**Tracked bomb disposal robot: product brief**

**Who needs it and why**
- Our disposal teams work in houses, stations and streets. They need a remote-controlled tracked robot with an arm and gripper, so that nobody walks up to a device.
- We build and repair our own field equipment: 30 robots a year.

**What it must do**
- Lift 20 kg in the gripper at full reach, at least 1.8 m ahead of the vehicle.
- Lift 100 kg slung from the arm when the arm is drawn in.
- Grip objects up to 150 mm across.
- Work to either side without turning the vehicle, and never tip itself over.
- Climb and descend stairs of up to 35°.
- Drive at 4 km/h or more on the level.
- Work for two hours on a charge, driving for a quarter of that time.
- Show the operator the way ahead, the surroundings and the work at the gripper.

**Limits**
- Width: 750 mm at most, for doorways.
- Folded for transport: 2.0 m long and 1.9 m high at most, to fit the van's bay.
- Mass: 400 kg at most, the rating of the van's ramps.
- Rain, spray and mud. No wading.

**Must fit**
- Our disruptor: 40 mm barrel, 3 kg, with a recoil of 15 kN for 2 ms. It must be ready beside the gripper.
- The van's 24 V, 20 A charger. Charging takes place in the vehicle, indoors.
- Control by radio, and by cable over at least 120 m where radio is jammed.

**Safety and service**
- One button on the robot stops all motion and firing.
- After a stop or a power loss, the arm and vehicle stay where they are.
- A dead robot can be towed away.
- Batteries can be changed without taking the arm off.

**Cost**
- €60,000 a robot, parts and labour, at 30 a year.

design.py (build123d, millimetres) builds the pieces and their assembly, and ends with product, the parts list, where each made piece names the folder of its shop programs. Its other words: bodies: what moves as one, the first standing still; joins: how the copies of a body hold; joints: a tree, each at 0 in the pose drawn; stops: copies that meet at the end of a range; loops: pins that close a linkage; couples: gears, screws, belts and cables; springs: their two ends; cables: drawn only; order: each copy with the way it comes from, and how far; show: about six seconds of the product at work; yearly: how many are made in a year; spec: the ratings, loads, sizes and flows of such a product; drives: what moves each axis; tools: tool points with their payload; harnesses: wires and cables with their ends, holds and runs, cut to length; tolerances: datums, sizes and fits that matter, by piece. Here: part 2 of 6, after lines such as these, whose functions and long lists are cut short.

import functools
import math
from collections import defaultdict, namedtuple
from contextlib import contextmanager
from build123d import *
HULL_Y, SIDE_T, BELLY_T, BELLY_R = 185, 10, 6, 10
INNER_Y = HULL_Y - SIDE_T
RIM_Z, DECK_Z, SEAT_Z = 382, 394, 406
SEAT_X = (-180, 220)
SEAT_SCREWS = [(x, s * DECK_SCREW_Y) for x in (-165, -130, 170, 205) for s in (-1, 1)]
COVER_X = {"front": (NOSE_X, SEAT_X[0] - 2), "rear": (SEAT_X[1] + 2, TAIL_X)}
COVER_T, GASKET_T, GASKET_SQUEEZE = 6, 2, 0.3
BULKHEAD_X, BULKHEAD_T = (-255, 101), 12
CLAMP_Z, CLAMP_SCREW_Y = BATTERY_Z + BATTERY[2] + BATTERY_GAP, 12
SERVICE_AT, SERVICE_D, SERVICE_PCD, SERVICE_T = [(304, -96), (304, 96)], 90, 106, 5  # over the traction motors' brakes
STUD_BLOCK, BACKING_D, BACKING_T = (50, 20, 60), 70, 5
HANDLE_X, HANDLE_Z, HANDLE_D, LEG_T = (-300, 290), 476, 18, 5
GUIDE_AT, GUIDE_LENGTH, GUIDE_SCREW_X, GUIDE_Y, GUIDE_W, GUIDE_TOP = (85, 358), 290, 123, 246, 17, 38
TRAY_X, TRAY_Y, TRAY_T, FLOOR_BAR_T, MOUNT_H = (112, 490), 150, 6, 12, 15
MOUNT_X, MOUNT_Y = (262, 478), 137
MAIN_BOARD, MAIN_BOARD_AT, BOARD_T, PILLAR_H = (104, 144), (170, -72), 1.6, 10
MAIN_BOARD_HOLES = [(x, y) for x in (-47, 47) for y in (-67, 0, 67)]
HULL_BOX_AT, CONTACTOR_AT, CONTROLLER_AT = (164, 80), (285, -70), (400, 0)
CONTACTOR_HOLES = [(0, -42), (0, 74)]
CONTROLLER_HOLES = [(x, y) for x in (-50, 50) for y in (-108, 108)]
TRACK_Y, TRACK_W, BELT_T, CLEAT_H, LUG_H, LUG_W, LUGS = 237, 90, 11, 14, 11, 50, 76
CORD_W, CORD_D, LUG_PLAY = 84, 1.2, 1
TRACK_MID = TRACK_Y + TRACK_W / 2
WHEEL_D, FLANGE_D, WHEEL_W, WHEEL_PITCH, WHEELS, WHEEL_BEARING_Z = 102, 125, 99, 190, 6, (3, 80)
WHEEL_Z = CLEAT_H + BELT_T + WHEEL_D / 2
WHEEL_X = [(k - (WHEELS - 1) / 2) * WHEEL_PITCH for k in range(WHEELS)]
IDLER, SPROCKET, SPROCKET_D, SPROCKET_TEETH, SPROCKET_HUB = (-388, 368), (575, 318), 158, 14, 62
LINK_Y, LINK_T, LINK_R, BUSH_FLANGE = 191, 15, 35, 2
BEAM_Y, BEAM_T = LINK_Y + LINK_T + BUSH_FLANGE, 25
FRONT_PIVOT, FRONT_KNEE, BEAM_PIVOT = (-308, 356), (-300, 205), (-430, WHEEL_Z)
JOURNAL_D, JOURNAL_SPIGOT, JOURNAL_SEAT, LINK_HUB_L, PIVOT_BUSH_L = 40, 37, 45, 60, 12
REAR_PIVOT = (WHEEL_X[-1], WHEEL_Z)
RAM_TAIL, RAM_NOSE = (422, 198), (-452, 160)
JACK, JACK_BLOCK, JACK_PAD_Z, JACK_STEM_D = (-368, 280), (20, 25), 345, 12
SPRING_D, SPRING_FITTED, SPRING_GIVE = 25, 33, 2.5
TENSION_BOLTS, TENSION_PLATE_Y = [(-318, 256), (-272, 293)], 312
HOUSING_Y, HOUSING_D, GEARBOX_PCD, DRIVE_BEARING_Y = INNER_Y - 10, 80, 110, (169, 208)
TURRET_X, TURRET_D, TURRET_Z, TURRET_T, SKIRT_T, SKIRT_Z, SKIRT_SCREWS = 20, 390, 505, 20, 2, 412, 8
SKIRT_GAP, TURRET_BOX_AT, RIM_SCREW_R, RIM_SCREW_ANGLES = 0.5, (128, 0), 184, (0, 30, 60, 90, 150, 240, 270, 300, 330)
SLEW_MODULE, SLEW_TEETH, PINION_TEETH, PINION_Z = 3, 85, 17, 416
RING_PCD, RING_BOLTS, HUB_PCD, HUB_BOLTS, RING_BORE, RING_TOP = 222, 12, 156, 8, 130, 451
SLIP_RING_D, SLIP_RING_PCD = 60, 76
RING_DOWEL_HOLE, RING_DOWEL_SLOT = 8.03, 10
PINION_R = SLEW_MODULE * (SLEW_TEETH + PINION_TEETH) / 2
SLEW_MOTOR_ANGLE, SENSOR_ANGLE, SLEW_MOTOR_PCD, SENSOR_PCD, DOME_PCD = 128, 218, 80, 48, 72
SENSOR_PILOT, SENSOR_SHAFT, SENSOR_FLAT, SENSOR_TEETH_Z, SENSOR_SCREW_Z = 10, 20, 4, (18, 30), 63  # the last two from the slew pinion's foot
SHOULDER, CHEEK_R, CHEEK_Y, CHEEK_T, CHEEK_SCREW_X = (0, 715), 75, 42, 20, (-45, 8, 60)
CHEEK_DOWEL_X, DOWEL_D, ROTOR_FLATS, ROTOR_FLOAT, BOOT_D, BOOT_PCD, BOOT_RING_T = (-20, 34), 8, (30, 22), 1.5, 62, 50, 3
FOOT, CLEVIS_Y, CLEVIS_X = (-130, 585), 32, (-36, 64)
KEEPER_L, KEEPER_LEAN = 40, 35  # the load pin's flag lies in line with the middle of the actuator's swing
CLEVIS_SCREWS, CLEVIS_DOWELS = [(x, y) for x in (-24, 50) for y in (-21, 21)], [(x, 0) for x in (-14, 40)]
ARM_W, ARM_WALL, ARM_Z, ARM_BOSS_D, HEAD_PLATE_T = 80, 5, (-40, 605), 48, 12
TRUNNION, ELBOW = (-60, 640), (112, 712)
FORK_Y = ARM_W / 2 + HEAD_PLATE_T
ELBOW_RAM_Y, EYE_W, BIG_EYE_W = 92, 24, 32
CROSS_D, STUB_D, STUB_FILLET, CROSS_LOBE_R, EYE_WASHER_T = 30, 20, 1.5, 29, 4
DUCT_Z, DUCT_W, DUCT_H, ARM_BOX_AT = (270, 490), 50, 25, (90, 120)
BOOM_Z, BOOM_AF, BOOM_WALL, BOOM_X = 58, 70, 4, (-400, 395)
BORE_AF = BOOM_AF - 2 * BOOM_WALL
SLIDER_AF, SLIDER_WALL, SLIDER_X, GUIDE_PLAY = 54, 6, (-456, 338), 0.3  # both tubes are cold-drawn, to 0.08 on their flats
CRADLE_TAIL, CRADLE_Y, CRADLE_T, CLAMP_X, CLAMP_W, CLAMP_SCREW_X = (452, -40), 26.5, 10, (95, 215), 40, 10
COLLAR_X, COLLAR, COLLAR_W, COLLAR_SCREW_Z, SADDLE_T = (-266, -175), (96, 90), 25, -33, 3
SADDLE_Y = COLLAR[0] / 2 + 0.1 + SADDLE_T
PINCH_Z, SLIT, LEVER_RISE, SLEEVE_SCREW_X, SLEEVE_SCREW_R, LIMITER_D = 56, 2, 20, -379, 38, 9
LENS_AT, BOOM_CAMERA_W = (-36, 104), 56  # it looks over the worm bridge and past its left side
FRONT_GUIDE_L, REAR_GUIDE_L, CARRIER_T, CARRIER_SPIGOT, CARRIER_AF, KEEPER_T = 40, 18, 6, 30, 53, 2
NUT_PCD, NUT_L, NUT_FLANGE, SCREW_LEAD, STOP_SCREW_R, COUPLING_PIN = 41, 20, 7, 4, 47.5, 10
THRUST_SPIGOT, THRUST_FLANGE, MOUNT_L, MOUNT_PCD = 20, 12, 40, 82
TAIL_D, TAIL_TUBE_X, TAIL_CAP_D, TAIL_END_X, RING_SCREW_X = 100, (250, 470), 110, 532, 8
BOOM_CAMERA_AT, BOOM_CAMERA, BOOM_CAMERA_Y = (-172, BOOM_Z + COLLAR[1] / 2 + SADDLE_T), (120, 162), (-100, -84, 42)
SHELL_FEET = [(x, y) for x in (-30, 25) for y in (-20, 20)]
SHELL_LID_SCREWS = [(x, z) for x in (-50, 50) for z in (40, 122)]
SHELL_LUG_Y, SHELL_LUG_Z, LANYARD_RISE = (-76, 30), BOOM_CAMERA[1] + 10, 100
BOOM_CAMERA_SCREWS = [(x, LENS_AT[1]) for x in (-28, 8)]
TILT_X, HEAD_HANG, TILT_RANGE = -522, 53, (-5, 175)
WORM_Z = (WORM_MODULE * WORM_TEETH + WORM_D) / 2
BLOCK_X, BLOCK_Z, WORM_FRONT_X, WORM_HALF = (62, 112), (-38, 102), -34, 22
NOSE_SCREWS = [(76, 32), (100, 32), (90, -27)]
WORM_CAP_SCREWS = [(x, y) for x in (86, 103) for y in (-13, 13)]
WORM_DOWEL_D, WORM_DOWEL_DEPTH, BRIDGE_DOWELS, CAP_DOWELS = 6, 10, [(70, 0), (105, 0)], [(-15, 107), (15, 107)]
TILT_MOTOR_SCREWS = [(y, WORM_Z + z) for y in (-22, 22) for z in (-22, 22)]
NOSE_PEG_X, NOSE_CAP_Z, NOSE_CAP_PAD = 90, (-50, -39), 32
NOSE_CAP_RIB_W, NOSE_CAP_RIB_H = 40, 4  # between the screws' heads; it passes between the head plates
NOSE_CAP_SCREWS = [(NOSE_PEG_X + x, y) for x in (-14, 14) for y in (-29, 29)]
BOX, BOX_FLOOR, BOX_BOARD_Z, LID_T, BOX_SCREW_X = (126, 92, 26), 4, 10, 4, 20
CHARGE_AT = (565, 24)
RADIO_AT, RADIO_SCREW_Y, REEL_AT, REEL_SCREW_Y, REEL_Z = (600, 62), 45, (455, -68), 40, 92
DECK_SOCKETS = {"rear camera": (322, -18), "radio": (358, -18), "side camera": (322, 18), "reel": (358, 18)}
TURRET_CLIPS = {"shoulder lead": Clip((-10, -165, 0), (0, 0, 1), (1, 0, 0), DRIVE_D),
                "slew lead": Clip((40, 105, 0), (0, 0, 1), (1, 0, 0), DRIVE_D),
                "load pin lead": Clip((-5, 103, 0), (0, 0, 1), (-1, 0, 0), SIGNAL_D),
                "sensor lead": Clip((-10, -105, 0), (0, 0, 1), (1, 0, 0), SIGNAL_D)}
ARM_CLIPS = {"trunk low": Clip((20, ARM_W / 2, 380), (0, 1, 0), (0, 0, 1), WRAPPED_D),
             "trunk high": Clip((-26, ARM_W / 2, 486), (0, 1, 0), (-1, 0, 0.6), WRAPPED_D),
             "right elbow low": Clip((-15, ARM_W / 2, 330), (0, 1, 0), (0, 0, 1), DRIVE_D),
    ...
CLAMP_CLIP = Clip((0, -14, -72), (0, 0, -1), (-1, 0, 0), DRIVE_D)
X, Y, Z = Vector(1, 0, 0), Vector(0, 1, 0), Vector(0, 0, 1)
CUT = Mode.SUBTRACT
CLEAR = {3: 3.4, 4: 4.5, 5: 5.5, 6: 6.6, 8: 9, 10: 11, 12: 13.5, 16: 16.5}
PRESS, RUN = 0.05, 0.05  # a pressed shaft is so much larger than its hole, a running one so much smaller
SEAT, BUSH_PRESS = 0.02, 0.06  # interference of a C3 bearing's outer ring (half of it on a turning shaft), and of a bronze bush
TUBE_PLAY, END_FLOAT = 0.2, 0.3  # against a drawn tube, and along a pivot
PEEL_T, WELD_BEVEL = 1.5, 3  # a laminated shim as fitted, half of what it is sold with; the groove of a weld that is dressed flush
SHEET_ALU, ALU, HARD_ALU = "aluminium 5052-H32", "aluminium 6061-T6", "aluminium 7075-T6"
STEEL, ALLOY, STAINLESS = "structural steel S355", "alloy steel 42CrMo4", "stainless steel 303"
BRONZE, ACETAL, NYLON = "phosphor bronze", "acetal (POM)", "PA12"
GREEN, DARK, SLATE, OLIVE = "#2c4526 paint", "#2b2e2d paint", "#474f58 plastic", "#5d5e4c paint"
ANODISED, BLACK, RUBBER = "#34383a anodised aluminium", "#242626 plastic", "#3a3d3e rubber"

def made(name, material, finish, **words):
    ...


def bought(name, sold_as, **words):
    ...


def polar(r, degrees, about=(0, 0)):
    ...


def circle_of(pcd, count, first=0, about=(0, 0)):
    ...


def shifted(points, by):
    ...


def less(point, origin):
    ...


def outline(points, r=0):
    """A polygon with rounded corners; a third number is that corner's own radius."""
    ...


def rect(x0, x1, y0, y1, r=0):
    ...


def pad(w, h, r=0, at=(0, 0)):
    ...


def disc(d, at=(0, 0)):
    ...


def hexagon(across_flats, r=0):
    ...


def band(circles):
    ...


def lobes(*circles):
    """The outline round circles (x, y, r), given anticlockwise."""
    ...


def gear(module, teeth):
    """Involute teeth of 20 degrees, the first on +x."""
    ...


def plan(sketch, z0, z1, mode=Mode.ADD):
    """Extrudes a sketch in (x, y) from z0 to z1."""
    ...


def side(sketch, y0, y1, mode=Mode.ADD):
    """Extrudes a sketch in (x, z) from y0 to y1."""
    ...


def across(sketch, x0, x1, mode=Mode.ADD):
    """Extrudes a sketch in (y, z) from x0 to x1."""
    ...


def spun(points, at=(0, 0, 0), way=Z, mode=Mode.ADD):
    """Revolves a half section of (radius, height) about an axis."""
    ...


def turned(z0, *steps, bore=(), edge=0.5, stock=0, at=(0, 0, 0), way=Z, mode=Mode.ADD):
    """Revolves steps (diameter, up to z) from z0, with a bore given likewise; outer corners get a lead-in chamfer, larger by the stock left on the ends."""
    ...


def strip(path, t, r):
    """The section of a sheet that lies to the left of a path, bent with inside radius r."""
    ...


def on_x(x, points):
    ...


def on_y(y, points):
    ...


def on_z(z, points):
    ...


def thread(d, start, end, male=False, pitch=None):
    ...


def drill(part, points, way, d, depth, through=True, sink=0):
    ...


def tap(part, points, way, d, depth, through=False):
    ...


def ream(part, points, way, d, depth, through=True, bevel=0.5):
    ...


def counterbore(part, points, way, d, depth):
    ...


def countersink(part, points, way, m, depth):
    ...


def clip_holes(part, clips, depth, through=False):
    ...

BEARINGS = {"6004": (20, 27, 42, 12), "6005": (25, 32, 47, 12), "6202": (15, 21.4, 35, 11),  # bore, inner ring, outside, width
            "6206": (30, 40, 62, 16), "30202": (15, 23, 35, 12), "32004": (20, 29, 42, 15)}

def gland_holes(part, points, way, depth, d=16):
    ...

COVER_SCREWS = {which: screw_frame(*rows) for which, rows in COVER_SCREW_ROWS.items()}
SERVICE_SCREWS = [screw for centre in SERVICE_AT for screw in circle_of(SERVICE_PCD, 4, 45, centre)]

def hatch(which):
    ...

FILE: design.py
def ring_dowel_slot():
    """The slewing ring's first dowel locates it in a round hole; the second clocks it in this slot, which points at the first."""
    return Pos(TURRET_X, 0) * Rot(0, 0, 180 / RING_BOLTS) * pad(RING_DOWEL_SLOT, RING_DOWEL_HOLE, RING_DOWEL_HOLE / 2, (-RING_PCD / 2, 0))


@made("Turret seat", ALU, GREEN)
def make_turret_seat():
    t, centre = SEAT_Z - DECK_Z, (TURRET_X, 0)
    with BuildPart() as p:
        plan(rect(*SEAT_X, -HULL_Y, HULL_Y, 3), 0, t)
        ream(p, on_z(t, [centre]), -Z, SLIP_RING_D + 0.1, t)
        ream(p, on_z(t, shifted(RING_DOWELS[:1], centre)), -Z, RING_DOWEL_HOLE, t)
        plan(ring_dowel_slot(), 0, t, CUT)
        drill(p, on_z(t, SEAT_SCREWS), -Z, CLEAR[8], t)
        drill(p, on_z(t, circle_of(RING_PCD, RING_BOLTS, 0, centre)), -Z, CLEAR[10], t)
        tap(p, on_z(t, circle_of(SLIP_RING_PCD, 3, 0, centre)), -Z, 5, t, through=True)
    return p.part


def deck_sheet(which, t):
    plan(rect(*COVER_X[which], -HULL_Y, HULL_Y, 3), 0, t)
    for screw in COVER_SCREWS[which]:
        plan(disc(CLEAR[6], screw), 0, t, CUT)


@made("Front cover", SHEET_ALU, GREEN)
def make_front_cover():
    with BuildPart() as p:
        deck_sheet("front", COVER_T)
    return p.part


@made("Rear cover", SHEET_ALU, GREEN)
def make_rear_cover():
    with BuildPart() as p:
        deck_sheet("rear", COVER_T)
        for screw in circle_of(2 * REEL_SCREW_Y, 2, 90, REEL_AT):
            plan(disc(CLEAR[6], screw), 0, COVER_T, CUT)
        for centre in SERVICE_AT:
            plan(disc(SERVICE_D, centre), 0, COVER_T, CUT)
        tap(p, on_z(COVER_T, SERVICE_SCREWS), -Z, 4, COVER_T, through=True)
        gland_holes(p, on_z(COVER_T, [*DECK_SOCKETS.values(), CHARGE_AT]), -Z, COVER_T)
    return p.part


@made("Front gasket", "rubber EPDM", "black rubber")
def make_front_gasket():
    with BuildPart() as p:
        deck_sheet("front", GASKET_T)
        plan(hatch("front"), 0, GASKET_T, CUT)
    return p.part


@made("Rear gasket", "rubber EPDM", "black rubber")
def make_rear_gasket():
    with BuildPart() as p:
        deck_sheet("rear", GASKET_T)
        plan(hatch("rear"), 0, GASKET_T, CUT)
    return p.part


@made("Battery strap", SHEET_ALU, ANODISED)
def make_battery_strap():
    with BuildPart() as p:
        plan(rect(BULKHEAD_X[0] - 11, BULKHEAD_X[1] + 11, -24, 24, 5), 0, COVER_T)
        for x in BULKHEAD_X:
            for s in (-1, 1):
                plan(disc(CLEAR[6], (x, s * CLAMP_SCREW_Y)), 0, COVER_T, CUT)
    return p.part


@made("Electronics tray", SHEET_ALU, "aluminium")
def make_electronics_tray():
    screws = shifted(CONTROLLER_HOLES, CONTROLLER_AT) + shifted(CONTACTOR_HOLES, CONTACTOR_AT) + circle_of(2 * BOX_SCREW_X, 2, 90, HULL_BOX_AT)
    with BuildPart() as p:
        plan(rect(*TRAY_X, -TRAY_Y, TRAY_Y, 8), -TRAY_T, 0)
        for x in MOUNT_X:
            for s in (-1, 1):
                plan(disc(CLEAR[6], (x, s * MOUNT_Y)), -TRAY_T, 0, CUT)
        tap(p, on_z(0, screws), -Z, 5, TRAY_T, through=True)
        tap(p, on_z(0, shifted(MAIN_BOARD_HOLES, MAIN_BOARD_AT)), -Z, 3, TRAY_T, through=True)
    return p.part


@made("Guide rail", SHEET_ALU, GREEN)
def make_guide_rail():
    t, out = 3, GUIDE_Y - HULL_Y
    with BuildPart() as p:
        across(strip([(out + GUIDE_W / 2, GUIDE_TOP), (0, GUIDE_TOP), (0, -11)], t, 4), -GUIDE_LENGTH / 2, GUIDE_LENGTH / 2)
        for s in (-1, 1):
            side(disc(CLEAR[6], (s * GUIDE_SCREW_X, 0)), 0, t, CUT)
            plan(disc(CLEAR[5], (s * GUIDE_SCREW_X, out)), GUIDE_TOP - t, GUIDE_TOP, CUT)
    return p.part


@made("Guide strip", ACETAL, BLACK)
def make_guide_strip():
    with BuildPart() as p:
        plan(pad(GUIDE_LENGTH, GUIDE_W, 6), 0, 8)
        countersink(p, [(s * GUIDE_SCREW_X, 0, 8) for s in (-1, 1)], -Z, 5, 8)
    return p.part


# ================================================================ running gear
def belt_circles(out):
    """The wheels that shape the track, anticlockwise from the sprocket, grown by out."""
    r = WHEEL_D / 2 + out
    return [(*SPROCKET, SPROCKET_D / 2 + out), (*IDLER, r), (WHEEL_X[0], WHEEL_Z, r), (WHEEL_X[-1], WHEEL_Z, r)]


def belt_stations():
    """A place on the belt's cord line for each lug, x along the belt and y inward; the first is mid-way round the sprocket."""
    edges = band(belt_circles(BELT_T / 2))
    length, places = sum(e.length for e in edges), []
    for k in range(LUGS):
        run = (edges[0].length / 2 + k * length / LUGS) % length
        for edge in edges:
            if run <= edge.length:
                way = edge.tangent_at(run / edge.length)
                places.append(Pos(edge.position_at(run / edge.length)) * Rot(0, 0, math.degrees(math.atan2(way.Y, way.X))))
                break
            run -= edge.length
    return places


def cord_ply(mode=Mode.ADD):
    side(lobes(*belt_circles((BELT_T + CORD_D) / 2)) - lobes(*belt_circles((BELT_T - CORD_D) / 2)), -CORD_W / 2, CORD_W / 2, mode)


@bought("Track cord", "endless ply of brass-plated steel cord 1.2 mm, 42 turns in skim rubber, 84 wide, breaks at 60 kN", finish="brass", grams=700)
def make_track_cord():
    """Carries the track's pull: with an EA of 4 MN, 2.6 kN stretch it by 0.07%."""
    with BuildPart() as p:
        cord_ply()
    return p.part


@made("Track", "rubber NR", RUBBER)  # cured round its cord in the shape in which it runs
def make_track():
    face, stations = BELT_T / 2, belt_stations()
    cleat = outline([(-16, 0), (-6, -face - CLEAT_H, 3), (6, -face - CLEAT_H, 3), (16, 0)])
    lug = outline([(10.5, 0), (5, face + LUG_H), (-5, face + LUG_H), (-10.5, 0)])
    with BuildPart() as p:
        side(lobes(*belt_circles(BELT_T)) - lobes(*belt_circles(0)), -TRACK_W / 2, TRACK_W / 2)
        side(Sketch([place * cleat for place in stations[::2]]), -TRACK_W / 2, TRACK_W / 2)
        side(Sketch([place * lug for place in stations]), -LUG_W / 2, LUG_W / 2)
        cord_ply(CUT)
        for s in (-1, 1):  # left by the mould's forked pins, which hold the cord by its edges
            side(Sketch([place * disc(4) for place in stations[::2]]), *sorted((s * (CORD_W / 2 - 2), s * TRACK_W / 2)), CUT)
    return p.part


@made("Wheel", ALU, ANODISED)
def make_wheel():
    (_, _, seat, width), (inner, outer) = BEARINGS["6004"], WHEEL_BEARING_Z
    groove = (TRACK_W - LUG_W) / 2 - LUG_PLAY, (TRACK_W + LUG_W) / 2 + LUG_PLAY  # clears the drive lugs
    with BuildPart() as p:
        turned(inner, (WHEEL_D, groove[0]), (WHEEL_D - 2 * LUG_H - 6, groove[1]), (WHEEL_D, TRACK_W + 1), (FLANGE_D, WHEEL_W),
               bore=[(seat - SEAT, inner + width), (seat - 6, outer), (seat - SEAT, WHEEL_W - 4), (FLANGE_D - 18, WHEEL_W)], edge=1)
    return p.part


@made("Bearing spacer", HARD_ALU, "aluminium")
def make_bearing_spacer():
    """Stands between a wheel's inner rings, and shrinks in the cold as the wheel does."""
    inner, outer = WHEEL_BEARING_Z
    with BuildPart() as p:
        turned(inner + BEARINGS["6004"][3], (26.5, outer), bore=[(20.5, outer)], edge=0.3)
    return p.part


WHEEL_BOLT_Z = WHEEL_BEARING_Z[1] + BEARINGS["6004"][3]


def axle(part, *root):
    """The bearings slide onto it, and the bolt clamps their inner rings and the spacer against its collar."""
    end = WHEEL_BOLT_Z - 0.5
    turned(*root, (26, WHEEL_BEARING_Z[0]), (20 - SEAT, end))
    tap(part, [(0, 0, end)], -Z, 12, 24)


@made("Wheel axle", ALLOY, "zinc steel")
def make_wheel_axle():
    inner = BEAM_Y - TRACK_Y
    with BuildPart() as p:
        axle(p, inner, (20 + PRESS, inner + BEAM_T))
    return p.part


JOURNAL_CLIP_Y, JOURNAL_END_Y = BEAM_Y + BEAM_T + 0.1, TRACK_Y + WHEEL_BEARING_Z[0] - 1


def journal_steps(end=JOURNAL_END_Y):
    """A spigot that is welded into a swing link from behind, and a journal with its DIN 471 groove; z = 0 at the track's inner edge."""
    steps = (JOURNAL_SPIGOT - RUN, LINK_Y + LINK_T), (JOURNAL_D - RUN, JOURNAL_CLIP_Y), (37.5, JOURNAL_CLIP_Y + 1.85), (JOURNAL_D - RUN, end)
    return LINK_Y - TRACK_Y, *((d, y - TRACK_Y) for d, y in steps)


@made("Rear axle", STEEL, DARK)
def make_rear_axle():
    with BuildPart() as p:
        axle(p, *journal_steps())
    return p.part


@made("Link pin", STEEL, DARK)
def make_link_pin():
    with BuildPart() as p:
        turned(*journal_steps())
    return p.part


@made("Link hub", STEEL, DARK)
def make_link_hub():
    """Holds the front link's two bushes apart against the bogie's roll; the tension arm swings on its outside."""
    end = LINK_Y + LINK_HUB_L
    with BuildPart() as p:
        turned(*journal_steps(end))
        ream(p, [(0, 0, LINK_Y - TRACK_Y)], Z, 30, LINK_HUB_L)  # faced and bored after welding
    return p.part


@made("Wheel beam", ALU, DARK)
def make_wheel_beam():
    low, high, end = WHEEL_Z - 34, WHEEL_Z + 36, WHEEL_X[-1] + 36
    ear_x, ear_z = RAM_NOSE
    profile = [(-end, low, 28), (end, low, 28), (end, high, 28), (ear_x + 80, high, 30),
               (ear_x + 16, ear_z + 24, 22), (ear_x - 22, ear_z + 24, 22), (-end, high - 10, 28)]
    with BuildPart() as p:
        side(outline(profile), 0, BEAM_T)
        ream(p, on_y(0, [(x, WHEEL_Z) for x in WHEEL_X[:-1]] + [RAM_NOSE]), Y, 20, BEAM_T)
        ream(p, on_y(0, [BEAM_PIVOT, REAR_PIVOT]), Y, JOURNAL_SEAT, BEAM_T)
    return p.part


@made("Front swing link", STEEL, DARK)
def make_front_swing_link():
    knee, foot = less(FRONT_KNEE, FRONT_PIVOT), less(BEAM_PIVOT, FRONT_PIVOT)
    with BuildPart() as p:
        side(lobes((0, 0, LINK_R), (*knee, LINK_R)), 0, LINK_T)
        side(lobes((*knee, LINK_R), (*foot, LINK_R)), 0, LINK_T)
        fillet(p.edges().filter_by(Axis.Y).sort_by_distance(xz(knee) - X * LINK_R)[0], 2 * LINK_R)
        ream(p, on_y(0, [(0, 0), foot]), Y, JOURNAL_SPIGOT, LINK_T, bevel=WELD_BEVEL)
        drill(p, on_y(0, [(knee[0] / 2, knee[1] / 2), knee]), Y, CLEAR[5], LINK_T)  # held by these for boring
    return p.part


@made("Rear swing link", STEEL, DARK)
def make_rear_swing_link():
    foot = less(REAR_PIVOT, SPROCKET)
    with BuildPart() as p:
        side(lobes((0, 0, 56), (*foot, LINK_R)), 0, LINK_T)
        ream(p, [(0, 0, 0)], Y, HOUSING_D + 8, LINK_T)
        ream(p, on_y(0, [foot]), Y, JOURNAL_SPIGOT, LINK_T, bevel=WELD_BEVEL)
        drill(p, on_y(0, circle_of(60, 2, -22, (0.24 * foot[0], 0.24 * foot[1]))), Y, CLEAR[5], LINK_T)  # held by these for boring
    return p.part


def flanged_bush(bore, outside, flange, length):
    """Its bore closes to size as it is pressed in."""
    turned(END_FLOAT - BUSH_FLANGE, (flange, 0), (outside + BUSH_PRESS, length), bore=[(bore + BUSH_PRESS, length)])


@made("Pivot bush", BRONZE, "bronze")
def make_pivot_bush():
    with BuildPart() as p:
        flanged_bush(25, 30, 36, PIVOT_BUSH_L)
    return p.part


@made("Beam bush", BRONZE, "bronze")
def make_beam_bush():
    """Half of a bogie's 240 N m of roll presses its ends with 29 MPa."""
    with BuildPart() as p:
        flanged_bush(JOURNAL_D, JOURNAL_SEAT, 56, BEAM_T)
    return p.part


@made("Housing bush", BRONZE, "bronze")
def make_housing_bush():
    with BuildPart() as p:
        turned(HULL_Y + 0.2 - LINK_Y, (94, 0), (HOUSING_D + 8 + BUSH_PRESS, LINK_T), bore=[(HOUSING_D + BUSH_PRESS, LINK_T)])
    return p.part


def hull_stud(*steps):
    """A pin on the hull's side: an M16 tail, its relief, then steps from the hull's face."""
    turned(-32, (16, -5), (13, 0), *steps)
    thread(16, (0, 0, -32), (0, 0, -5), male=True)


@made("Link stud", ALLOY, "zinc steel")
def make_link_stud():
    flange, end = LINK_Y - BUSH_FLANGE - HULL_Y, LINK_Y + LINK_HUB_L + BUSH_FLANGE - HULL_Y
    with BuildPart() as p:
        hull_stud((52, flange), (25 - RUN, end))
        tap(p, [(0, 0, end)], -Z, 10, 20)
        drill(p, on_z(flange, circle_of(42, 2)), -Z, 6, flange)  # for a pin spanner
    return p.part


@made("Actuator stud", ALLOY, "zinc steel")
def make_actuator_stud():
    eye = TRACK_MID - EYE_W / 2 - HULL_Y
    with BuildPart() as p:
        hull_stud((BACKING_D, BACKING_T), (28, eye - 0.1), (16 - RUN, eye + EYE_W + 0.1))
        tap(p, [(0, 0, eye + EYE_W + 0.1)], -Z, 10, 20)
    return p.part


@made("Actuator pin", ALLOY, "zinc steel")
def make_actuator_pin():
    eye = TRACK_MID - EYE_W / 2 - BEAM_Y
    with BuildPart() as p:
        turned(0, (20 + PRESS, BEAM_T), (28, eye - 0.1), (16 - RUN, eye + EYE_W + 0.1))
        tap(p, [(0, 0, eye + EYE_W + 0.1)], -Z, 10, 20)
    return p.part


def from_pivot(points):
    return [less(point, FRONT_PIVOT) for point in points]


@made("Tension arm", ALU, OLIVE)
def make_tension_arm():
    profile = [(-412, JACK_PAD_Z, 6), (-343, JACK_PAD_Z), (-343, 256), (-318, 232), (-244, 292), (-282, 392, 30), (-412, 394, 22)]
    with BuildPart() as p:
        side(outline(from_pivot(profile), 12), 0, BEAM_T)
        ream(p, on_y(0, from_pivot([IDLER])), Y, 20, BEAM_T)
        ream(p, [(0, 0, 0)], Y, JOURNAL_SEAT, BEAM_T)
        tap(p, on_y(0, from_pivot(TENSION_BOLTS)), Y, 8, BEAM_T, through=True)
    return p.part


@made("Jack screw", ALLOY, "zinc steel")
def make_jack_screw():
    """Its collar seats the spring; its stem guides it, and stops the tension arm when the track pulls in reverse."""
    tail, relief, collar = -56, -11, -8
    with BuildPart() as p:
        turned(tail, (10, relief), (7.7, collar), (SPRING_D + 1, 0), (JACK_STEM_D, SPRING_FITTED - SPRING_GIVE))
        thread(10, (0, 0, tail), (0, 0, relief), male=True)
        drill(p, [(0, (SPRING_D + 1) / 2, collar / 2)], -Y, 4, SPRING_D + 1)  # for a tommy bar
    return p.part


@bought("Tension spring", "die spring ISO 10243 red 25 x 38, 219 N/mm", material="spring steel", finish="#8f2722 paint")
def make_tension_spring():
    turns, (wide, thick) = 6, (5.6, 4.2)
    pitch, r = SPRING_FITTED / turns, (SPRING_D - 0.5 - wide) / 2
    with BuildPart() as p:
        path = Edge.make_helix(pitch, SPRING_FITTED + pitch, r, center=(0, 0, -pitch / 2))
        sweep(Plane.XZ * pad(wide, thick, 0, (r, -pitch / 2)), path, is_frenet=True)
        plan(disc(2 * SPRING_D), 0, SPRING_FITTED, Mode.INTERSECT)
    return p.part


@made("Tension plate", STEEL, OLIVE)
def make_tension_plate():
    """Keeps stones out from behind the idler; its finger shows how far the tension arm is jacked."""
    profile = [(-352, 262), (-326, 230), (-284, 260), (-168, 201, 3), (-163, 211, 3), (-266, 268), (-242, 296), (-326, 384), (-334, 330, 30), (-356, 305)]
    with BuildPart() as p:
        side(outline(from_pivot(profile), 6), 0, LEG_T)
        for bolt in from_pivot(TENSION_BOLTS):
            side(disc(CLEAR[8], bolt), 0, LEG_T, CUT)
    return p.part


@made("Tension spacer", ALU, ANODISED)
def make_tension_spacer():
    length = TENSION_PLATE_Y - BEAM_Y - BEAM_T
    with BuildPart() as p:
        turned(0, (28, length), bore=[(CLEAR[8], length)])
    return p.part


POCKET_W, POCKET_DEPTH = 19, (TRACK_W + LUG_W) / 2 + LUG_PLAY


def lug_pockets():
    floor = SPROCKET_D / 2 - LUG_H - 3
    return [place * rect(floor, floor + 30, -POCKET_W / 2, POCKET_W / 2, POCKET_W / 2) for place in PolarLocations(0, SPROCKET_TEETH)]


@made("Sprocket", ALU, ANODISED)
def make_sprocket():
    with BuildPart() as p:
        turned(0, (SPROCKET_D, TRACK_W + 1), (172, WHEEL_W - 2), bore=[(30, SPROCKET_HUB), (124, WHEEL_W - 2)], edge=1)
        drill(p, on_z(0, circle_of(86, 6, 30)), Z, 20, SPROCKET_HUB)
        drill(p, on_z(WHEEL_W - 2, circle_of(142, SPROCKET_TEETH, 180 / SPROCKET_TEETH)), -Z, 8, 12, through=False)
        plan(Sketch(lug_pockets()), 0, POCKET_DEPTH, CUT)
        plan(rect(0, 18.3, -4, 4), 0, SPROCKET_HUB, CUT)  # DIN 6885 keyway, 8 x 7
    return p.part


SHAFT_KEYS = [(125, 25), (TRACK_Y + 30, 30)]  # the middle of each key along the shaft, and the seat's diameter


@made("Drive shaft", ALLOY, "blackened steel")
def make_drive_shaft():
    inner, outer = DRIVE_BEARING_Y
    end = TRACK_Y + SPROCKET_HUB - 0.3
    with BuildPart() as p:
        turned(95, (25 - RUN, HOUSING_Y - 1), (30 + SEAT / 2, inner - 1.6), (28.6, inner),
               (30 + SEAT / 2, outer + BEARINGS["6206"][3]), (36, TRACK_Y), (30 - RUN, end))
        tap(p, [(0, 0, end)], -Z, 10, 20)
        for z, d in SHAFT_KEYS:
            across(pad(8, 40, 4, (0, z)), d / 2 - 4, d, CUT)  # DIN 6885 keyseat, 8 x 7
    return p.part


@made("Shaft housing", ALU, ANODISED)
def make_shaft_housing():
    inner, outer = (y - HOUSING_Y for y in DRIVE_BEARING_Y)
    clip, end = LINK_Y + LINK_T + PEEL_T + 0.2 - HOUSING_Y, TRACK_Y - 4 - HOUSING_Y
    with BuildPart() as p:
        turned(0, (126, INNER_Y - HOUSING_Y), (HOUSING_D - 0.08, clip), (76.5, clip + 2.65), (HOUSING_D - 0.08, end),
               bore=[(62 - SEAT, inner + BEARINGS["6206"][3]), (54, outer), (62 - SEAT, end)])
        drill(p, on_z(0, circle_of(GEARBOX_PCD, 4, 45)), Z, CLEAR[8], INNER_Y - HOUSING_Y)
    return p.part


@made("End cap", STAINLESS, "stainless steel")
def make_end_cap():
    with BuildPart() as p:
        turned(0, (42, 5), bore=[(CLEAR[10], 5)])
    return p.part


# ================================================================ turret: origin on its axis, at the plate's top
SLEW_MOTOR_AT, SENSOR_AT = polar(PINION_R, SLEW_MOTOR_ANGLE), polar(PINION_R, SENSOR_ANGLE)
SLEW_MOTOR_SCREWS = circle_of(SLEW_MOTOR_PCD, 4, SLEW_MOTOR_ANGLE + 45, SLEW_MOTOR_AT)
SENSOR_SCREWS, DOME_SCREWS = circle_of(SENSOR_PCD, 3, 0, SENSOR_AT), circle_of(DOME_PCD, 2, SENSOR_ANGLE + 90)
CHEEK_SCREWS, CHEEK_DOWELS = ([(SHOULDER[0] + x - TURRET_X, s * (CHEEK_Y + CHEEK_T / 2)) for x in row for s in (-1, 1)] for row in (CHEEK_SCREW_X, CHEEK_DOWEL_X))
RING_DOWELS, HUB_DOWELS, CLEVIS_AT = circle_of(RING_PCD, 2, 180 / RING_BOLTS), circle_of(HUB_PCD, 2, 90), (FOOT[0] - TURRET_X, 0)
RIM_SCREWS = [polar(RIM_SCREW_R, angle) for angle in RIM_SCREW_ANGLES]
SKIRT_ANGLES = [360 * (k + 0.5) / SKIRT_SCREWS for k in range(SKIRT_SCREWS)]


@made("Turret hub", ALU, ANODISED)
def make_turret_hub():
    high = TURRET_Z - TURRET_T - RING_TOP
    with BuildPart() as p:
        turned(-4, (RING_BORE - 0.1, 0), (184, high), bore=[(112, high)], edge=1)
        drill(p, on_z(high, circle_of(HUB_PCD, HUB_BOLTS, 180 / HUB_BOLTS)), -Z, CLEAR[10], high)
        ream(p, on_z(high, HUB_DOWELS), -Z, DOWEL_D, high)
    return p.part


@made("Turret plate", ALU, DARK)
def make_turret_plate():
    r = TURRET_D / 2 - SKIRT_T
    with BuildPart() as p:
        plan(disc(2 * r), -TURRET_T, 0)
        plan(pad(*(w + 2 * ROTOR_FLOAT for w in ROTOR_FLATS), 6), -TURRET_T, 0, CUT)  # drives the slip ring's rotor loosely by its flats
        plan(disc(60, SLEW_MOTOR_AT), -TURRET_T, 0, CUT)
        plan(disc(36, SENSOR_AT), -TURRET_T, 0, CUT)
        drill(p, on_z(-TURRET_T, circle_of(HUB_PCD, HUB_BOLTS, 180 / HUB_BOLTS) + CHEEK_SCREWS), Z, CLEAR[10], TURRET_T)
        counterbore(p, on_z(-TURRET_T, CHEEK_SCREWS), Z, 17, 10.5)
        drill(p, on_z(-TURRET_T, shifted(CLEVIS_SCREWS, CLEVIS_AT)), Z, CLEAR[10], TURRET_T)
        ream(p, on_z(-TURRET_T, CHEEK_DOWELS + shifted(CLEVIS_DOWELS, CLEVIS_AT)), Z, DOWEL_D, TURRET_T)  # together with cheeks and clevis
        ream(p, on_z(0, HUB_DOWELS), -Z, DOWEL_D, TURRET_T)
        tap(p, on_z(0, circle_of(BOOT_PCD, 3)), -Z, 4, 9)
        drill(p, on_z(-TURRET_T, SENSOR_SCREWS + shifted(DOME_SCREWS, SENSOR_AT)), Z, CLEAR[4], TURRET_T)
        tap(p, on_z(0, SLEW_MOTOR_SCREWS), -Z, 6, 14)
        tap(p, on_z(0, circle_of(2 * BOX_SCREW_X, 2, 90, TURRET_BOX_AT)), -Z, 5, 10)
        clip_holes(p, TURRET_CLIPS.values(), 10)
        tap(p, on_z(0, RIM_SCREWS), -Z, 5, 11)  # for accessories; screws keep them clean
        for angle in SKIRT_ANGLES:
            tap(p, [(*polar(r, angle), -TURRET_T / 2)], -Vector(*polar(1, angle)), 5, 10)
    return p.part


@made("Turret skirt", SHEET_ALU, DARK)
def make_turret_skirt():
    with BuildPart() as p:
        plan(disc(TURRET_D) - disc(TURRET_D - 2 * SKIRT_T), SKIRT_Z - TURRET_Z, 0)
        plan(outline([(0, 0), polar(TURRET_D, -SKIRT_GAP / 2), polar(TURRET_D, SKIRT_GAP / 2)]), SKIRT_Z - TURRET_Z, 0, CUT)
        for angle in SKIRT_ANGLES:
            drill(p, [(*polar(TURRET_D / 2, angle), -TURRET_T / 2)], -Vector(*polar(1, angle)), CLEAR[5], SKIRT_T + 0.5)
    return p.part

@made("Turret cheek", ALU, DARK)
def make_turret_cheek():
    foot = TURRET_Z - SHOULDER[1]
    profile = [(-62, foot, 0), (CHEEK_R, foot, 0), (CHEEK_R, CHEEK_R), (-CHEEK_R, CHEEK_R), (-CHEEK_R, -100)]
    with BuildPart() as p:
        side(outline(profile, CHEEK_R), 0, CHEEK_T)
        ream(p, [(0, 0, 0)], Y, 30, CHEEK_T)
        tap(p, [(x, CHEEK_T / 2, foot) for x in CHEEK_SCREW_X], Z, 10, 24)
        ream(p, [(x, CHEEK_T / 2, foot) for x in CHEEK_DOWEL_X], Z, DOWEL_D, 18, through=False)
    return p.part


KEEPER_AT = polar(KEEPER_L, KEEPER_LEAN - 90)


@made("Foot clevis", ALU, DARK)
def make_foot_clevis():
    """10 kN on its pin tilt the foot with 7.5 MPa, against 12.5 MPa from the screws; the dowels take the shear."""
    foot, (toe, heel) = TURRET_Z - FOOT[1], CLEVIS_X
    with BuildPart() as p:
        side(outline([(toe, foot, 0), (heel, foot, 0), (heel, -44, 6), (28, -32, 20), (28, 28), (-28, 28), (-28, -36, 10), (toe, -46, 6)], 28), -CLEVIS_Y, CLEVIS_Y)
        plan(pad(80, BIG_EYE_W + 0.6), -28, 28, CUT)
        ream(p, [(0, -CLEVIS_Y, 0)], Y, 25, 2 * CLEVIS_Y)
        tap(p, on_z(foot, CLEVIS_SCREWS), Z, 10, 24)
        ream(p, on_z(foot, CLEVIS_DOWELS), Z, DOWEL_D, 18, through=False)
        tap(p, on_y(CLEVIS_Y, [KEEPER_AT]), -Y, 6, 14)
    return p.part


def boot_sheet(bore, t):
    plan(disc(BOOT_D) - disc(bore), 0, t)
    for screw in circle_of(BOOT_PCD, 3):
        plan(disc(CLEAR[4], screw), 0, t, CUT)


@made("Rotor boot", "rubber EPDM", "black rubber")
def make_rotor_boot():
    """Stretches over the slip ring's gland, and keeps rain out of the plate's window."""
    with BuildPart() as p:
        boot_sheet(15, GASKET_T)
    return p.part


@made("Boot ring", SHEET_ALU, DARK)
def make_boot_ring():
    with BuildPart() as p:
        boot_sheet(38, BOOT_RING_T)
    return p.part


PINION_TIP_D = SLEW_MODULE * (PINION_TEETH + 2)


@made("Slew pinion", ALLOY, "blackened steel")
def make_slew_pinion():
    with BuildPart() as p:
        turned(0, (PINION_TIP_D, 30), (38, 48), bore=[(19, 48)])
        tap(p, [(-19, 0, 39)], X, 6, 11, through=True)
        plan(disc(70) - gear(SLEW_MODULE, PINION_TEETH), 0, 30, CUT)
        plan(rect(0, 12.3, -3, 3), 0, 48, CUT)  # DIN 6885 keyway, 6 x 6
    return p.part


@made("Sensor pinion", ACETAL, BLACK)
def make_sensor_pinion():
    """Its hub reaches up into the turret plate, over 18 of the sensor's 20 mm of shaft."""
    (low, high), top = SENSOR_TEETH_Z, TURRET_Z - SENSOR_PILOT - 2 - PINION_Z
    with BuildPart() as p:
        turned(low, (PINION_TIP_D, high), (30, top), bore=[(10, top)])
        tap(p, [(-15, 0, SENSOR_SCREW_Z)], X, 6, 12, through=True)
        plan(disc(70) - gear(SLEW_MODULE, PINION_TEETH), low, high, CUT)
    return p.part


@made("Sensor dome", NYLON, "#3b3e3d plastic")
def make_sensor_dome():
    r, high, wall = 43, 104, 3
    with BuildPart() as p:
        spun([(r - wall, 0), (r, 0), (r, high, r - 1), (0, high), (0, high - wall), (r - wall, high - wall, r - wall - 1)])
        for screw in DOME_SCREWS:
            plan(disc(11, screw), 0, 18)
            plan(disc(3.3, screw), 0, 15, CUT)
        across(pad(12, 56, 5.9), r - 8, r, CUT)  # way out for the sensor's lead
    return p.part


def headed_pin(part, d, length):
    turned(-4, (d + 12, 0), (d - RUN, length))
    tap(part, [(0, 0, length)], -Z, 10, 20)


@made("Shoulder pin", ALLOY, "blackened steel")
def make_shoulder_pin():
    with BuildPart() as p:
        headed_pin(p, 30, 2 * (CHEEK_Y + CHEEK_T))
    return p.part


@made("Elbow pin", ALLOY, "blackened steel")
def make_elbow_pin():
    grip = 2 * FORK_Y + PEEL_T
    with BuildPart() as p:
        turned(-4, (32, 0), (25 - RUN, grip + 0.1), (23.9, grip + 1.5), (25 - RUN, grip + 4))  # DIN 471 groove
    return p.part


@made("Tilt pin", ALLOY, "blackened steel")
def make_tilt_pin():
    with BuildPart() as p:
        headed_pin(p, 25, 2 * FORK_Y)
    return p.part


@made("Shoulder bush", BRONZE, "bronze")
def make_shoulder_bush():
    with BuildPart() as p:
        flanged_bush(30, 36, 46, 25)
    return p.part


# ================================================================ lower arm
@made("Arm tube", ALU, DARK)
def make_arm_tube():
    with BuildPart() as p:
        plan(pad(ARM_W, ARM_W, ARM_WALL + 1) - pad(ARM_W - 2 * ARM_WALL, ARM_W - 2 * ARM_WALL, 1), *ARM_Z)
        for s in (-1, 1):
            drill(p, [(0, s * ARM_W / 2, 0)], Y * -s, ARM_BOSS_D, ARM_WALL, sink=ARM_BOSS_D + 2 * WELD_BEVEL)
        clip_holes(p, ARM_CLIPS.values(), ARM_WALL, through=True)
    return p.part


@made("Arm boss", ALU, DARK)
def make_arm_boss():
    """Welded into both walls of the tube, where the seams bear 26 MPa, then faced and bored."""
    with BuildPart() as p:
        turned(0, (ARM_BOSS_D - 0.1, ARM_W))
        ream(p, [(0, 0, 0)], Z, 36, ARM_W)
    return p.part


@made("Arm head plate", ALU, DARK)
def make_arm_head_plate():
    with BuildPart() as p:
        side(lobes((-22, 530, 12), (22, 530, 12), (*ELBOW, 30), (*TRUNNION, CROSS_LOBE_R)), 0, HEAD_PLATE_T)
        ream(p, on_y(0, [ELBOW]), Y, 25, HEAD_PLATE_T)
        ream(p, on_y(0, [TRUNNION]), Y, CROSS_D, HEAD_PLATE_T)
        tap(p, [(TRUNNION[0] - CROSS_LOBE_R, HEAD_PLATE_T / 2, TRUNNION[1])], X, 6, 15.5, through=True)
        tap(p, [(ELBOW[0] + 30, HEAD_PLATE_T / 2, ELBOW[1])], -X, 6, 19, through=True)
    return p.part


@made("Cable duct", ALU, DARK)
def make_cable_duct():
    wall = 3
    with BuildPart() as p:
        plan(rect(0, DUCT_H, -DUCT_W / 2, DUCT_W / 2), *DUCT_Z)
        plan(rect(0, DUCT_H - wall, wall - DUCT_W / 2, DUCT_W / 2 - wall), *DUCT_Z, CUT)
    return p.part


@made("Box bracket", SHEET_ALU, DARK)
def make_box_bracket():
    root, half = ARM_W / 2 - ARM_BOX_AT[0], BOX[0] / 2
    with BuildPart() as p:
        side(outline([(root, -half, 0), (BOX[1] / 2, -half), (BOX[1] / 2, half), (root, half, 0)], 8), -COVER_T, 0)
        tap(p, on_y(0, circle_of(2 * BOX_SCREW_X, 2, 90)), -Y, 5, COVER_T, through=True)
    return p.part


STUB_Y = (ELBOW_RAM_Y - EYE_W / 2 - 0.1, ELBOW_RAM_Y + EYE_W / 2 + 0.1)


def cross_shaft_blank(stock=0):
    (shoulder, end), body, stub, edge = STUB_Y, (CROSS_D - RUN) / 2 + stock, (STUB_D - RUN) / 2 + stock, 0.5 + stock
    half = [(body, shoulder - edge, 0), (body - edge, shoulder, 0), (stub, shoulder, STUB_FILLET), (stub, end - edge, 0), (stub - edge, end, 0), (0, end, 0)]
    spun(half + [(r, -z, blend) for r, z, blend in half[::-1]])


@made("Cross shaft", ALLOY, "zinc steel")
def make_cross_shaft():
    with BuildPart() as p:
        cross_shaft_blank()
        for s in (-1, 1):
            tap(p, [(0, 0, s * STUB_Y[1])], Z * -s, 10, 14.5)
    return p.part


@made("Eye spacer", ACETAL, BLACK)
def make_eye_spacer():
    length = (ARM_W - BIG_EYE_W) / 2 - 0.3
    with BuildPart() as p:
        turned(0, (CROSS_D + 10, length), bore=[(CROSS_D + 0.2, length)])
    return p.part


# ================================================================ boom: tubes and what sits on them have their origin on its axis
CRADLE_SCREWS = [(x + s * CLAMP_SCREW_X, 0) for x in CLAMP_X for s in (-1, 1)]
TAIL_SCREW_ANGLES, SLEEVE_SCREW_ANGLES = (90, 210, 330), (30, 150, 210, 330)


def radial(x, r, angle):
    """A place on the boom's flank, and the way in from there."""
    return (x, *polar(r, angle)), -Vector(0, *polar(1, angle))


@made("Cradle plate", ALU, DARK)
def make_cradle_plate():
    (x, z), r = CRADLE_TAIL, CROSS_LOBE_R
    profile = [(-28, -28, 26), (CLAMP_X[1], -48, 100), (x + r, z - r, 24), (x + r, z + r, 24), (CLAMP_X[1] + 25, 15, 20), (-28, 28, 26)]
    with BuildPart() as p:
        side(outline(profile), 0, CRADLE_T)
        ream(p, [(0, 0, 0)], Y, 30, CRADLE_T)
        ream(p, [(x, 0, z)], Y, CROSS_D, CRADLE_T)
        tap(p, [(x + r, CRADLE_T / 2, z)], -X, 5, 15.5, through=True)
        drill(p, on_y(0, CRADLE_SCREWS), Y, CLEAR[8], CRADLE_T)
    return p.part


@made("Boom clamp", ALU, DARK)
def make_boom_clamp():
    ear_y, slit, top, w = 19, SLIT, 66, CLAMP_W / 2
    with BuildPart() as p:
        across(outline([(-CRADLE_Y, -72, 2), (CRADLE_Y, -72, 2), (CRADLE_Y, -32, 6), (49, -8, 10), (49, 8, 10), (28, 44, 6), (ear_y, 46, 6), (ear_y, top, 2),
                        (-ear_y, top, 2), (-ear_y, 46, 6), (-28, 44, 6), (-49, 8, 10), (-49, -8, 10), (-CRADLE_Y, -32, 6)]), -w, w)
        across(hexagon(BOOM_AF + TUBE_PLAY / 2, 6), -w, w, CUT)
        clip_holes(p, [CLAMP_CLIP], 10)
        across(rect(-slit / 2, slit / 2, 0, top), -w, w, CUT)
        for s in (-1, 1):
            tap(p, [(x, s * CRADLE_Y, -BOOM_Z) for x in (-CLAMP_SCREW_X, CLAMP_SCREW_X)], Y * -s, 8, 18)
        drill(p, [(0, ear_y, PINCH_Z)], -Y, CLEAR[8], ear_y - slit / 2)
        tap(p, [(0, -ear_y, PINCH_Z)], Y, 8, ear_y - slit / 2, through=True)
    return p.part


@made("Outer boom tube", ALU, ANODISED)
def make_outer_boom_tube():
    with BuildPart() as p:
        across(hexagon(BOOM_AF, 6) - hexagon(BORE_AF, 2), *BOOM_X)
        for angle in TAIL_SCREW_ANGLES:
            at, way = radial(BOOM_X[1] - THRUST_SPIGOT / 2, BOOM_AF / 2, angle)
            drill(p, [at], way, CLEAR[6], BOOM_WALL)
        for angle in SLEEVE_SCREW_ANGLES:
            at, way = radial(SLEEVE_SCREW_X, BOOM_AF / 2, angle)
            tap(p, [at], way, 6, BOOM_WALL, through=True)
        drill(p, [(COLLAR_X[0], 0, -BOOM_AF / 2)], Z, 8.1, BOOM_WALL)
    return p.part


@made("Inner boom tube", ALU, ANODISED)
def make_inner_boom_tube():
    with BuildPart() as p:
        across(hexagon(SLIDER_AF, 8) - hexagon(SLIDER_AF - 2 * SLIDER_WALL, 2), *SLIDER_X)
        drill(p, [(TILT_X + NOSE_PEG_X, 0, -SLIDER_AF / 2)], Z, DOWEL_D + 0.1, SLIDER_WALL)
        for angle in TAIL_SCREW_ANGLES:
            at, way = radial(SLIDER_X[1] - CARRIER_SPIGOT / 2, SLIDER_AF / 2, angle)
            countersink(p, [at], way, 6, SLIDER_WALL)
    return p.part


@made("Front guide", ACETAL, BLACK)
def make_front_guide():
    with BuildPart() as p:
        across(hexagon(BOOM_AF, 6), -4, 0)
        across(hexagon(BORE_AF - TUBE_PLAY, 3), 0, FRONT_GUIDE_L)
        across(hexagon(SLIDER_AF + GUIDE_PLAY, 8), -4, FRONT_GUIDE_L, CUT)
        for angle in SLEEVE_SCREW_ANGLES:  # the tips of the sleeve's screws hold it against the tube's drag
            at, way = radial(SLEEVE_SCREW_X - BOOM_X[0], (BORE_AF - TUBE_PLAY) / 2, angle)
            drill(p, [at], way, 6.2, 4)
    return p.part


@made("Rear guide", ACETAL, BLACK)
def make_rear_guide():
    with BuildPart() as p:
        across(hexagon(BORE_AF - GUIDE_PLAY, 3) - hexagon(CARRIER_AF + 0.1, 6), 0, REAR_GUIDE_L - END_FLOAT)
    return p.part


@made("Nut carrier", ALU, ANODISED)
def make_nut_carrier():
    """Plugs the inner tube; its collar meets the stop screw, and its seat bears the rear guide."""
    end, spigot = CARRIER_T + REAR_GUIDE_L, SLIDER_AF - 2 * SLIDER_WALL - TUBE_PLAY
    with BuildPart() as p:
        across(hexagon(spigot, 3), -CARRIER_SPIGOT, 0)
        across(hexagon(BORE_AF - 1.4, 3), 0, CARRIER_T)
        across(hexagon(CARRIER_AF, 6), CARRIER_T, end)
        across(disc(21), -CARRIER_SPIGOT, end, CUT)
        across(disc(30.4), end - NUT_L, end, CUT)
        tap(p, on_x(end, circle_of(NUT_PCD, 3)), -X, 5, 13)
        for angle in TAIL_SCREW_ANGLES:
            at, way = radial(-CARRIER_SPIGOT / 2, spigot / 2, angle)
            tap(p, [at], way, 6, 11, through=True)
    return p.part


@made("Guide keeper", SHEET_ALU, "aluminium")
def make_guide_keeper():
    with BuildPart() as p:
        across(hexagon(BORE_AF - 3, 3) - disc(30.4), 0, KEEPER_T)
        drill(p, on_x(0, circle_of(NUT_PCD, 3)), X, CLEAR[5], KEEPER_T)
    return p.part


@made("Wiper sleeve", NYLON, BLACK)
def make_wiper_sleeve():
    length, lip, ribs, rib_pitch = 112, -10, 6, 14
    with BuildPart() as p:
        across(hexagon(BOOM_AF + 8, 10), lip, length)
        for k in range(ribs):
            turned((k + 0.25) * rib_pitch, (96, (k + 0.75) * rib_pitch), edge=2, way=X)
        plan(rect(lip, length, -50, 50), BOOM_AF / 2 + 2.6, 50, CUT)  # flat under the tilt motor
        across(hexagon(BOOM_AF + 0.4, 6), -4, length, CUT)
        across(hexagon(SLIDER_AF + 2.4, 9), lip, 0, CUT)  # clears the tube as it sags
        for angle in SLEEVE_SCREW_ANGLES:
            at, way = radial(SLEEVE_SCREW_X - BOOM_X[0], SLEEVE_SCREW_R, angle)
            turned(-12, (12, END_FLOAT), (LIMITER_D + TUBE_PLAY, 5), edge=0, at=at, way=way, mode=CUT)
    return p.part


@bought("Compression limiter", "steel spacer ring 6.4 x 9 x 3", material=STAINLESS, finish="stainless steel")
def make_compression_limiter():
    length = SLEEVE_SCREW_R - BOOM_AF / 2
    with BuildPart() as p:
        turned(0, (LIMITER_D, length), bore=[(6.4, length)], edge=0)
    return p.part


@made("Boom collar", ALU, DARK)
def make_boom_collar():
    with BuildPart() as p:
        across(rect(-COLLAR[0] / 2, COLLAR[0] / 2, -STOP_SCREW_R, COLLAR[1] / 2, 6) - hexagon(BOOM_AF + TUBE_PLAY, 6), -COLLAR_W / 2, COLLAR_W / 2)
        for s in (-1, 1):
            tap(p, [(0, s * COLLAR[0] / 2, COLLAR_SCREW_Z)], Y * -s, 5, 12)
        tap(p, [(0, 0, -STOP_SCREW_R)], Z, 8, STOP_SCREW_R - BOOM_AF / 2, through=True)
    return p.part


@made("Camera saddle", SHEET_ALU, DARK)
def make_camera_saddle():
    y, top = SADDLE_Y, COLLAR[1] / 2 + SADDLE_T
    with BuildPart() as p:
        across(strip([(y, -43), (y, top), (-y, top), (-y, -43)], SADDLE_T, 4), COLLAR_X[0] - 14, COLLAR_X[1] + 46)
        for foot in shifted(SHELL_FEET, (BOOM_CAMERA_AT[0], 0)):
            plan(disc(CLEAR[4], foot), top - SADDLE_T, top, CUT)
        for x in COLLAR_X:
            side(disc(CLEAR[5], (x, COLLAR_SCREW_Z)), -y, y, CUT)
    return p.part


def camera_octagon(inset=0):
    x, top, cut = BOOM_CAMERA[0] / 2 - inset, BOOM_CAMERA[1] - inset, 24 - 0.6 * inset
    return outline([(cut - x, inset), (x - cut, inset), (x, inset + cut), (x, top - cut),
                    (x - cut, top), (cut - x, top), (-x, top - cut), (-x, inset + cut)], 7 - inset)


@made("Camera shell", NYLON, SLATE)
def make_camera_shell():
    (_, seam, far), front, wall = BOOM_CAMERA_Y, -BOOM_CAMERA[0] / 2, 4
    camera = LENS_AT[0] + BOOM_CAMERA_W / 2
    with BuildPart() as p:
        side(camera_octagon(), seam, far)
        chamfer(p.faces().sort_by(Axis.Y)[-1].edges(), 2)
        side(camera_octagon(wall), seam, far - wall, CUT)
        side(camera_octagon(-1) - camera_octagon(1), seam + 48, seam + 50, CUT)
        turned(-2, (64, 12), edge=1.5, at=(front, *LENS_AT), way=-X)
        for y in SHELL_LUG_Y:
            side(lobes((0, SHELL_LUG_Z, 7), (-10, BOOM_CAMERA[1] - 1, 2), (10, BOOM_CAMERA[1] - 1, 2)) - disc(6, (0, SHELL_LUG_Z)), y - 3, y + 3)
        across(disc(50.6, LENS_AT), front - 12, front + wall, CUT)
        across(disc(10, LENS_AT), -front - wall, -front, CUT)  # way out for the camera's lead
        for x, z in SHELL_LID_SCREWS:
            side(pad(16, 12, 3, (x, z)), seam, seam + 18)
            side(disc(3.3, (x, z)), seam, seam + 15, CUT)
        for foot in SHELL_FEET:
            plan(disc(12, foot), wall, 16)
            plan(disc(3.3, foot), 0, 13, CUT)
        for screw in BOOM_CAMERA_SCREWS:
            side(disc(19, screw), camera, far - wall)
            side(disc(11, screw), camera + wall, far, CUT)
            side(disc(CLEAR[5], screw), camera, far, CUT)
    return p.part


@made("Camera shell lid", NYLON, SLATE)
def make_camera_shell_lid():
    near, seam, _ = BOOM_CAMERA_Y
    with BuildPart() as p:
        side(camera_octagon(), near, seam)
        chamfer(p.faces().filter_by(Axis.Y).edges(), 1.5)
        side(camera_octagon(4), near + 4, seam, CUT)
        side(pad(BOOM_CAMERA[0], 2, 0, (0, 62)), near, near + 1, CUT)
        for x, z in SHELL_LID_SCREWS:
            side(pad(16, 14, 3, (x, z)), near + 4, seam)
            side(disc(CLEAR[4], (x, z)), near, seam, CUT)
            side(disc(9.5, (x, z)), near, seam - 3, CUT)
    return p.part


@made("Thrust block", ALU, ANODISED)
def make_thrust_block():
    _, _, seat, width = BEARINGS["6202"]
    with BuildPart() as p:
        across(hexagon(BORE_AF - TUBE_PLAY, 3), -THRUST_SPIGOT, 0)
        across(disc(TAIL_D - 7), 0, THRUST_FLANGE)
        across(disc(seat - 6), -THRUST_SPIGOT, THRUST_FLANGE, CUT)
        across(disc(seat - SEAT), -THRUST_SPIGOT, width - THRUST_SPIGOT, CUT)
        across(disc(seat - SEAT), THRUST_FLANGE - width, THRUST_FLANGE, CUT)
        drill(p, on_x(THRUST_FLANGE, circle_of(MOUNT_PCD, 3, 30)), -X, CLEAR[5], THRUST_FLANGE)
        for angle in TAIL_SCREW_ANGLES:
            at, way = radial(-THRUST_SPIGOT / 2, (BORE_AF - TUBE_PLAY) / 2, angle)
            tap(p, [at], way, 6, 8)
            at, way = radial(THRUST_FLANGE / 2, TAIL_D / 2 - 3.5, angle)
            tap(p, [at], way, 5, 11)
    return p.part


@made("Screw coupling", STAINLESS, "stainless steel")
def make_screw_coupling():
    with BuildPart() as p:
        turned(0, (21, 2), (32, 36), bore=[(12, 36)])
        ream(p, [(0, 16, COUPLING_PIN)], -Y, 5, 32)
        tap(p, [(0, 16, 28)], -Y, 6, 11.5, through=True)
        plan(rect(0, 7.8, -2, 2), 0, 36, CUT)  # DIN 6885 keyway, 4 x 4
    return p.part


@made("Motor mount", ALU, ANODISED)
def make_motor_mount():
    with BuildPart() as p:
        turned(0, (93, MOUNT_L), bore=[(60, MOUNT_L)])
        drill(p, on_z(MOUNT_L, circle_of(MOUNT_PCD, 3, 30)), -Z, CLEAR[5], MOUNT_L)
        drill(p, [(0, 46.5, 28)], -Y, 10, 18)  # for the key to the coupling's set screw
    return p.part


@made("Tail tube", ALU, DARK)
def make_tail_tube():
    with BuildPart() as p:
        across(disc(TAIL_D) - disc(TAIL_D - 6), *TAIL_TUBE_X)
        for angle in TAIL_SCREW_ANGLES:
            at, way = radial(BOOM_X[1] + THRUST_FLANGE / 2, TAIL_D / 2, angle)
            drill(p, [at], way, CLEAR[5], 3.5)
            at, way = radial(TAIL_TUBE_X[1] - 8, TAIL_D / 2, angle)
            drill(p, [at], way, 5.1, 3.5)
            at, way = radial(TAIL_TUBE_X[0] + RING_SCREW_X, TAIL_D / 2, angle)
            drill(p, [at], way, CLEAR[4], 3.5)
    return p.part


@made("Tail ring", NYLON, BLACK)
def make_tail_ring():
    with BuildPart() as p:
        turned(-8, (TAIL_D + 1, 0), (TAIL_D - 6.6, 2 * RING_SCREW_X), edge=1.5, way=X)
        across(hexagon(BOOM_AF + 0.4, 6), -8, 2 * RING_SCREW_X, CUT)
        for angle in TAIL_SCREW_ANGLES:
            at, way = radial(RING_SCREW_X, TAIL_D / 2, angle)
            turned(0, (3.3, 16), edge=0, at=at, way=way, mode=CUT)
    return p.part


@made("Tail cap", ALU, "#191b1c paint")
def make_tail_cap():
    r, end, lap = TAIL_CAP_D / 2, TAIL_END_X - TAIL_TUBE_X[1], -16
    seat, room = TAIL_D / 2 + 0.1, TAIL_D / 2 - 2
    with BuildPart() as p:
        spun([(seat + 0.5, lap), (r - 1, lap), (r, lap + 1), (r, end, 16), (6, end), (6, end - 6), (room - 6, end - 6),
              (room, end - 12), (room, 0), (seat, 0), (seat, lap + 0.5)])
        for angle in TAIL_SCREW_ANGLES:
            tap(p, [(*polar(r, angle), lap / 2)], -Vector(*polar(1, angle)), 5, 5.5, through=True)
    return p.part


# ================================================================ nose
@made("Nose block", ALU, DARK)
def make_nose_block():
    """Its cap draws the tube up into the V of the socket's two upper flanks; the other faces stand clear."""
    _, _, seat, width = BEARINGS["32004"]
    slope, top, gap = math.tan(math.radians(30)), SLIDER_AF / 2 + 1, NOSE_CAP_PAD / 2 + 1
    wide = SLIDER_AF / 2 / math.cos(math.radians(30))
    half = [(gap, BLOCK_Z[0] - 1, 0), (gap, (gap - wide) / slope - 1, 0), (wide + slope / 2, -0.5), (wide - top * slope, top)]
    with BuildPart() as p:
        across(rect(-ARM_W / 2, ARM_W / 2, *BLOCK_Z, 3), *BLOCK_X)
        across(outline(half + [(-y, *rest) for y, *rest in half[::-1]], 6), SLIDER_X[0] - TILT_X, BLOCK_X[1], CUT)
        across(disc(32, (0, WORM_Z)), *BLOCK_X, CUT)
        across(disc(seat - SEAT, (0, WORM_Z)), BLOCK_X[0], BLOCK_X[0] + width, CUT)
        for s in (-1, 1):
            tap(p, on_y(s * ARM_W / 2, NOSE_SCREWS), Y * -s, 8, 15)
        tap(p, on_z(BLOCK_Z[1], WORM_CAP_SCREWS), -Z, 8, 16)
        ream(p, on_z(BLOCK_Z[1], BRIDGE_DOWELS), -Z, WORM_DOWEL_D, WORM_DOWEL_DEPTH + 1, through=False)
        tap(p, on_x(BLOCK_X[1], TILT_MOTOR_SCREWS), -X, 5, 12)
        tap(p, on_z(BLOCK_Z[0], NOSE_CAP_SCREWS), Z, 8, 18)
    return p.part


@made("Nose cap", HARD_ALU, DARK)
def make_nose_cap():
    (low, high), length = NOSE_CAP_Z, 2 * (BLOCK_X[1] - 1 - NOSE_PEG_X)
    crown = low - NOSE_CAP_RIB_H
    with BuildPart() as p:
        plan(pad(length, ARM_W - 4, 3, (NOSE_PEG_X, 0)), low, high)
        plan(pad(length - 1, NOSE_CAP_PAD, 3, (NOSE_PEG_X, 0)), high, -SLIDER_AF / 2)
        plan(pad(length - 1, NOSE_CAP_RIB_W, 3, (NOSE_PEG_X, 0)), crown, low)
        drill(p, on_z(high, NOSE_CAP_SCREWS), -Z, CLEAR[8], high - low)
        ream(p, [(NOSE_PEG_X, 0, crown)], Z, DOWEL_D, -SLIDER_AF / 2 - crown)
    return p.part
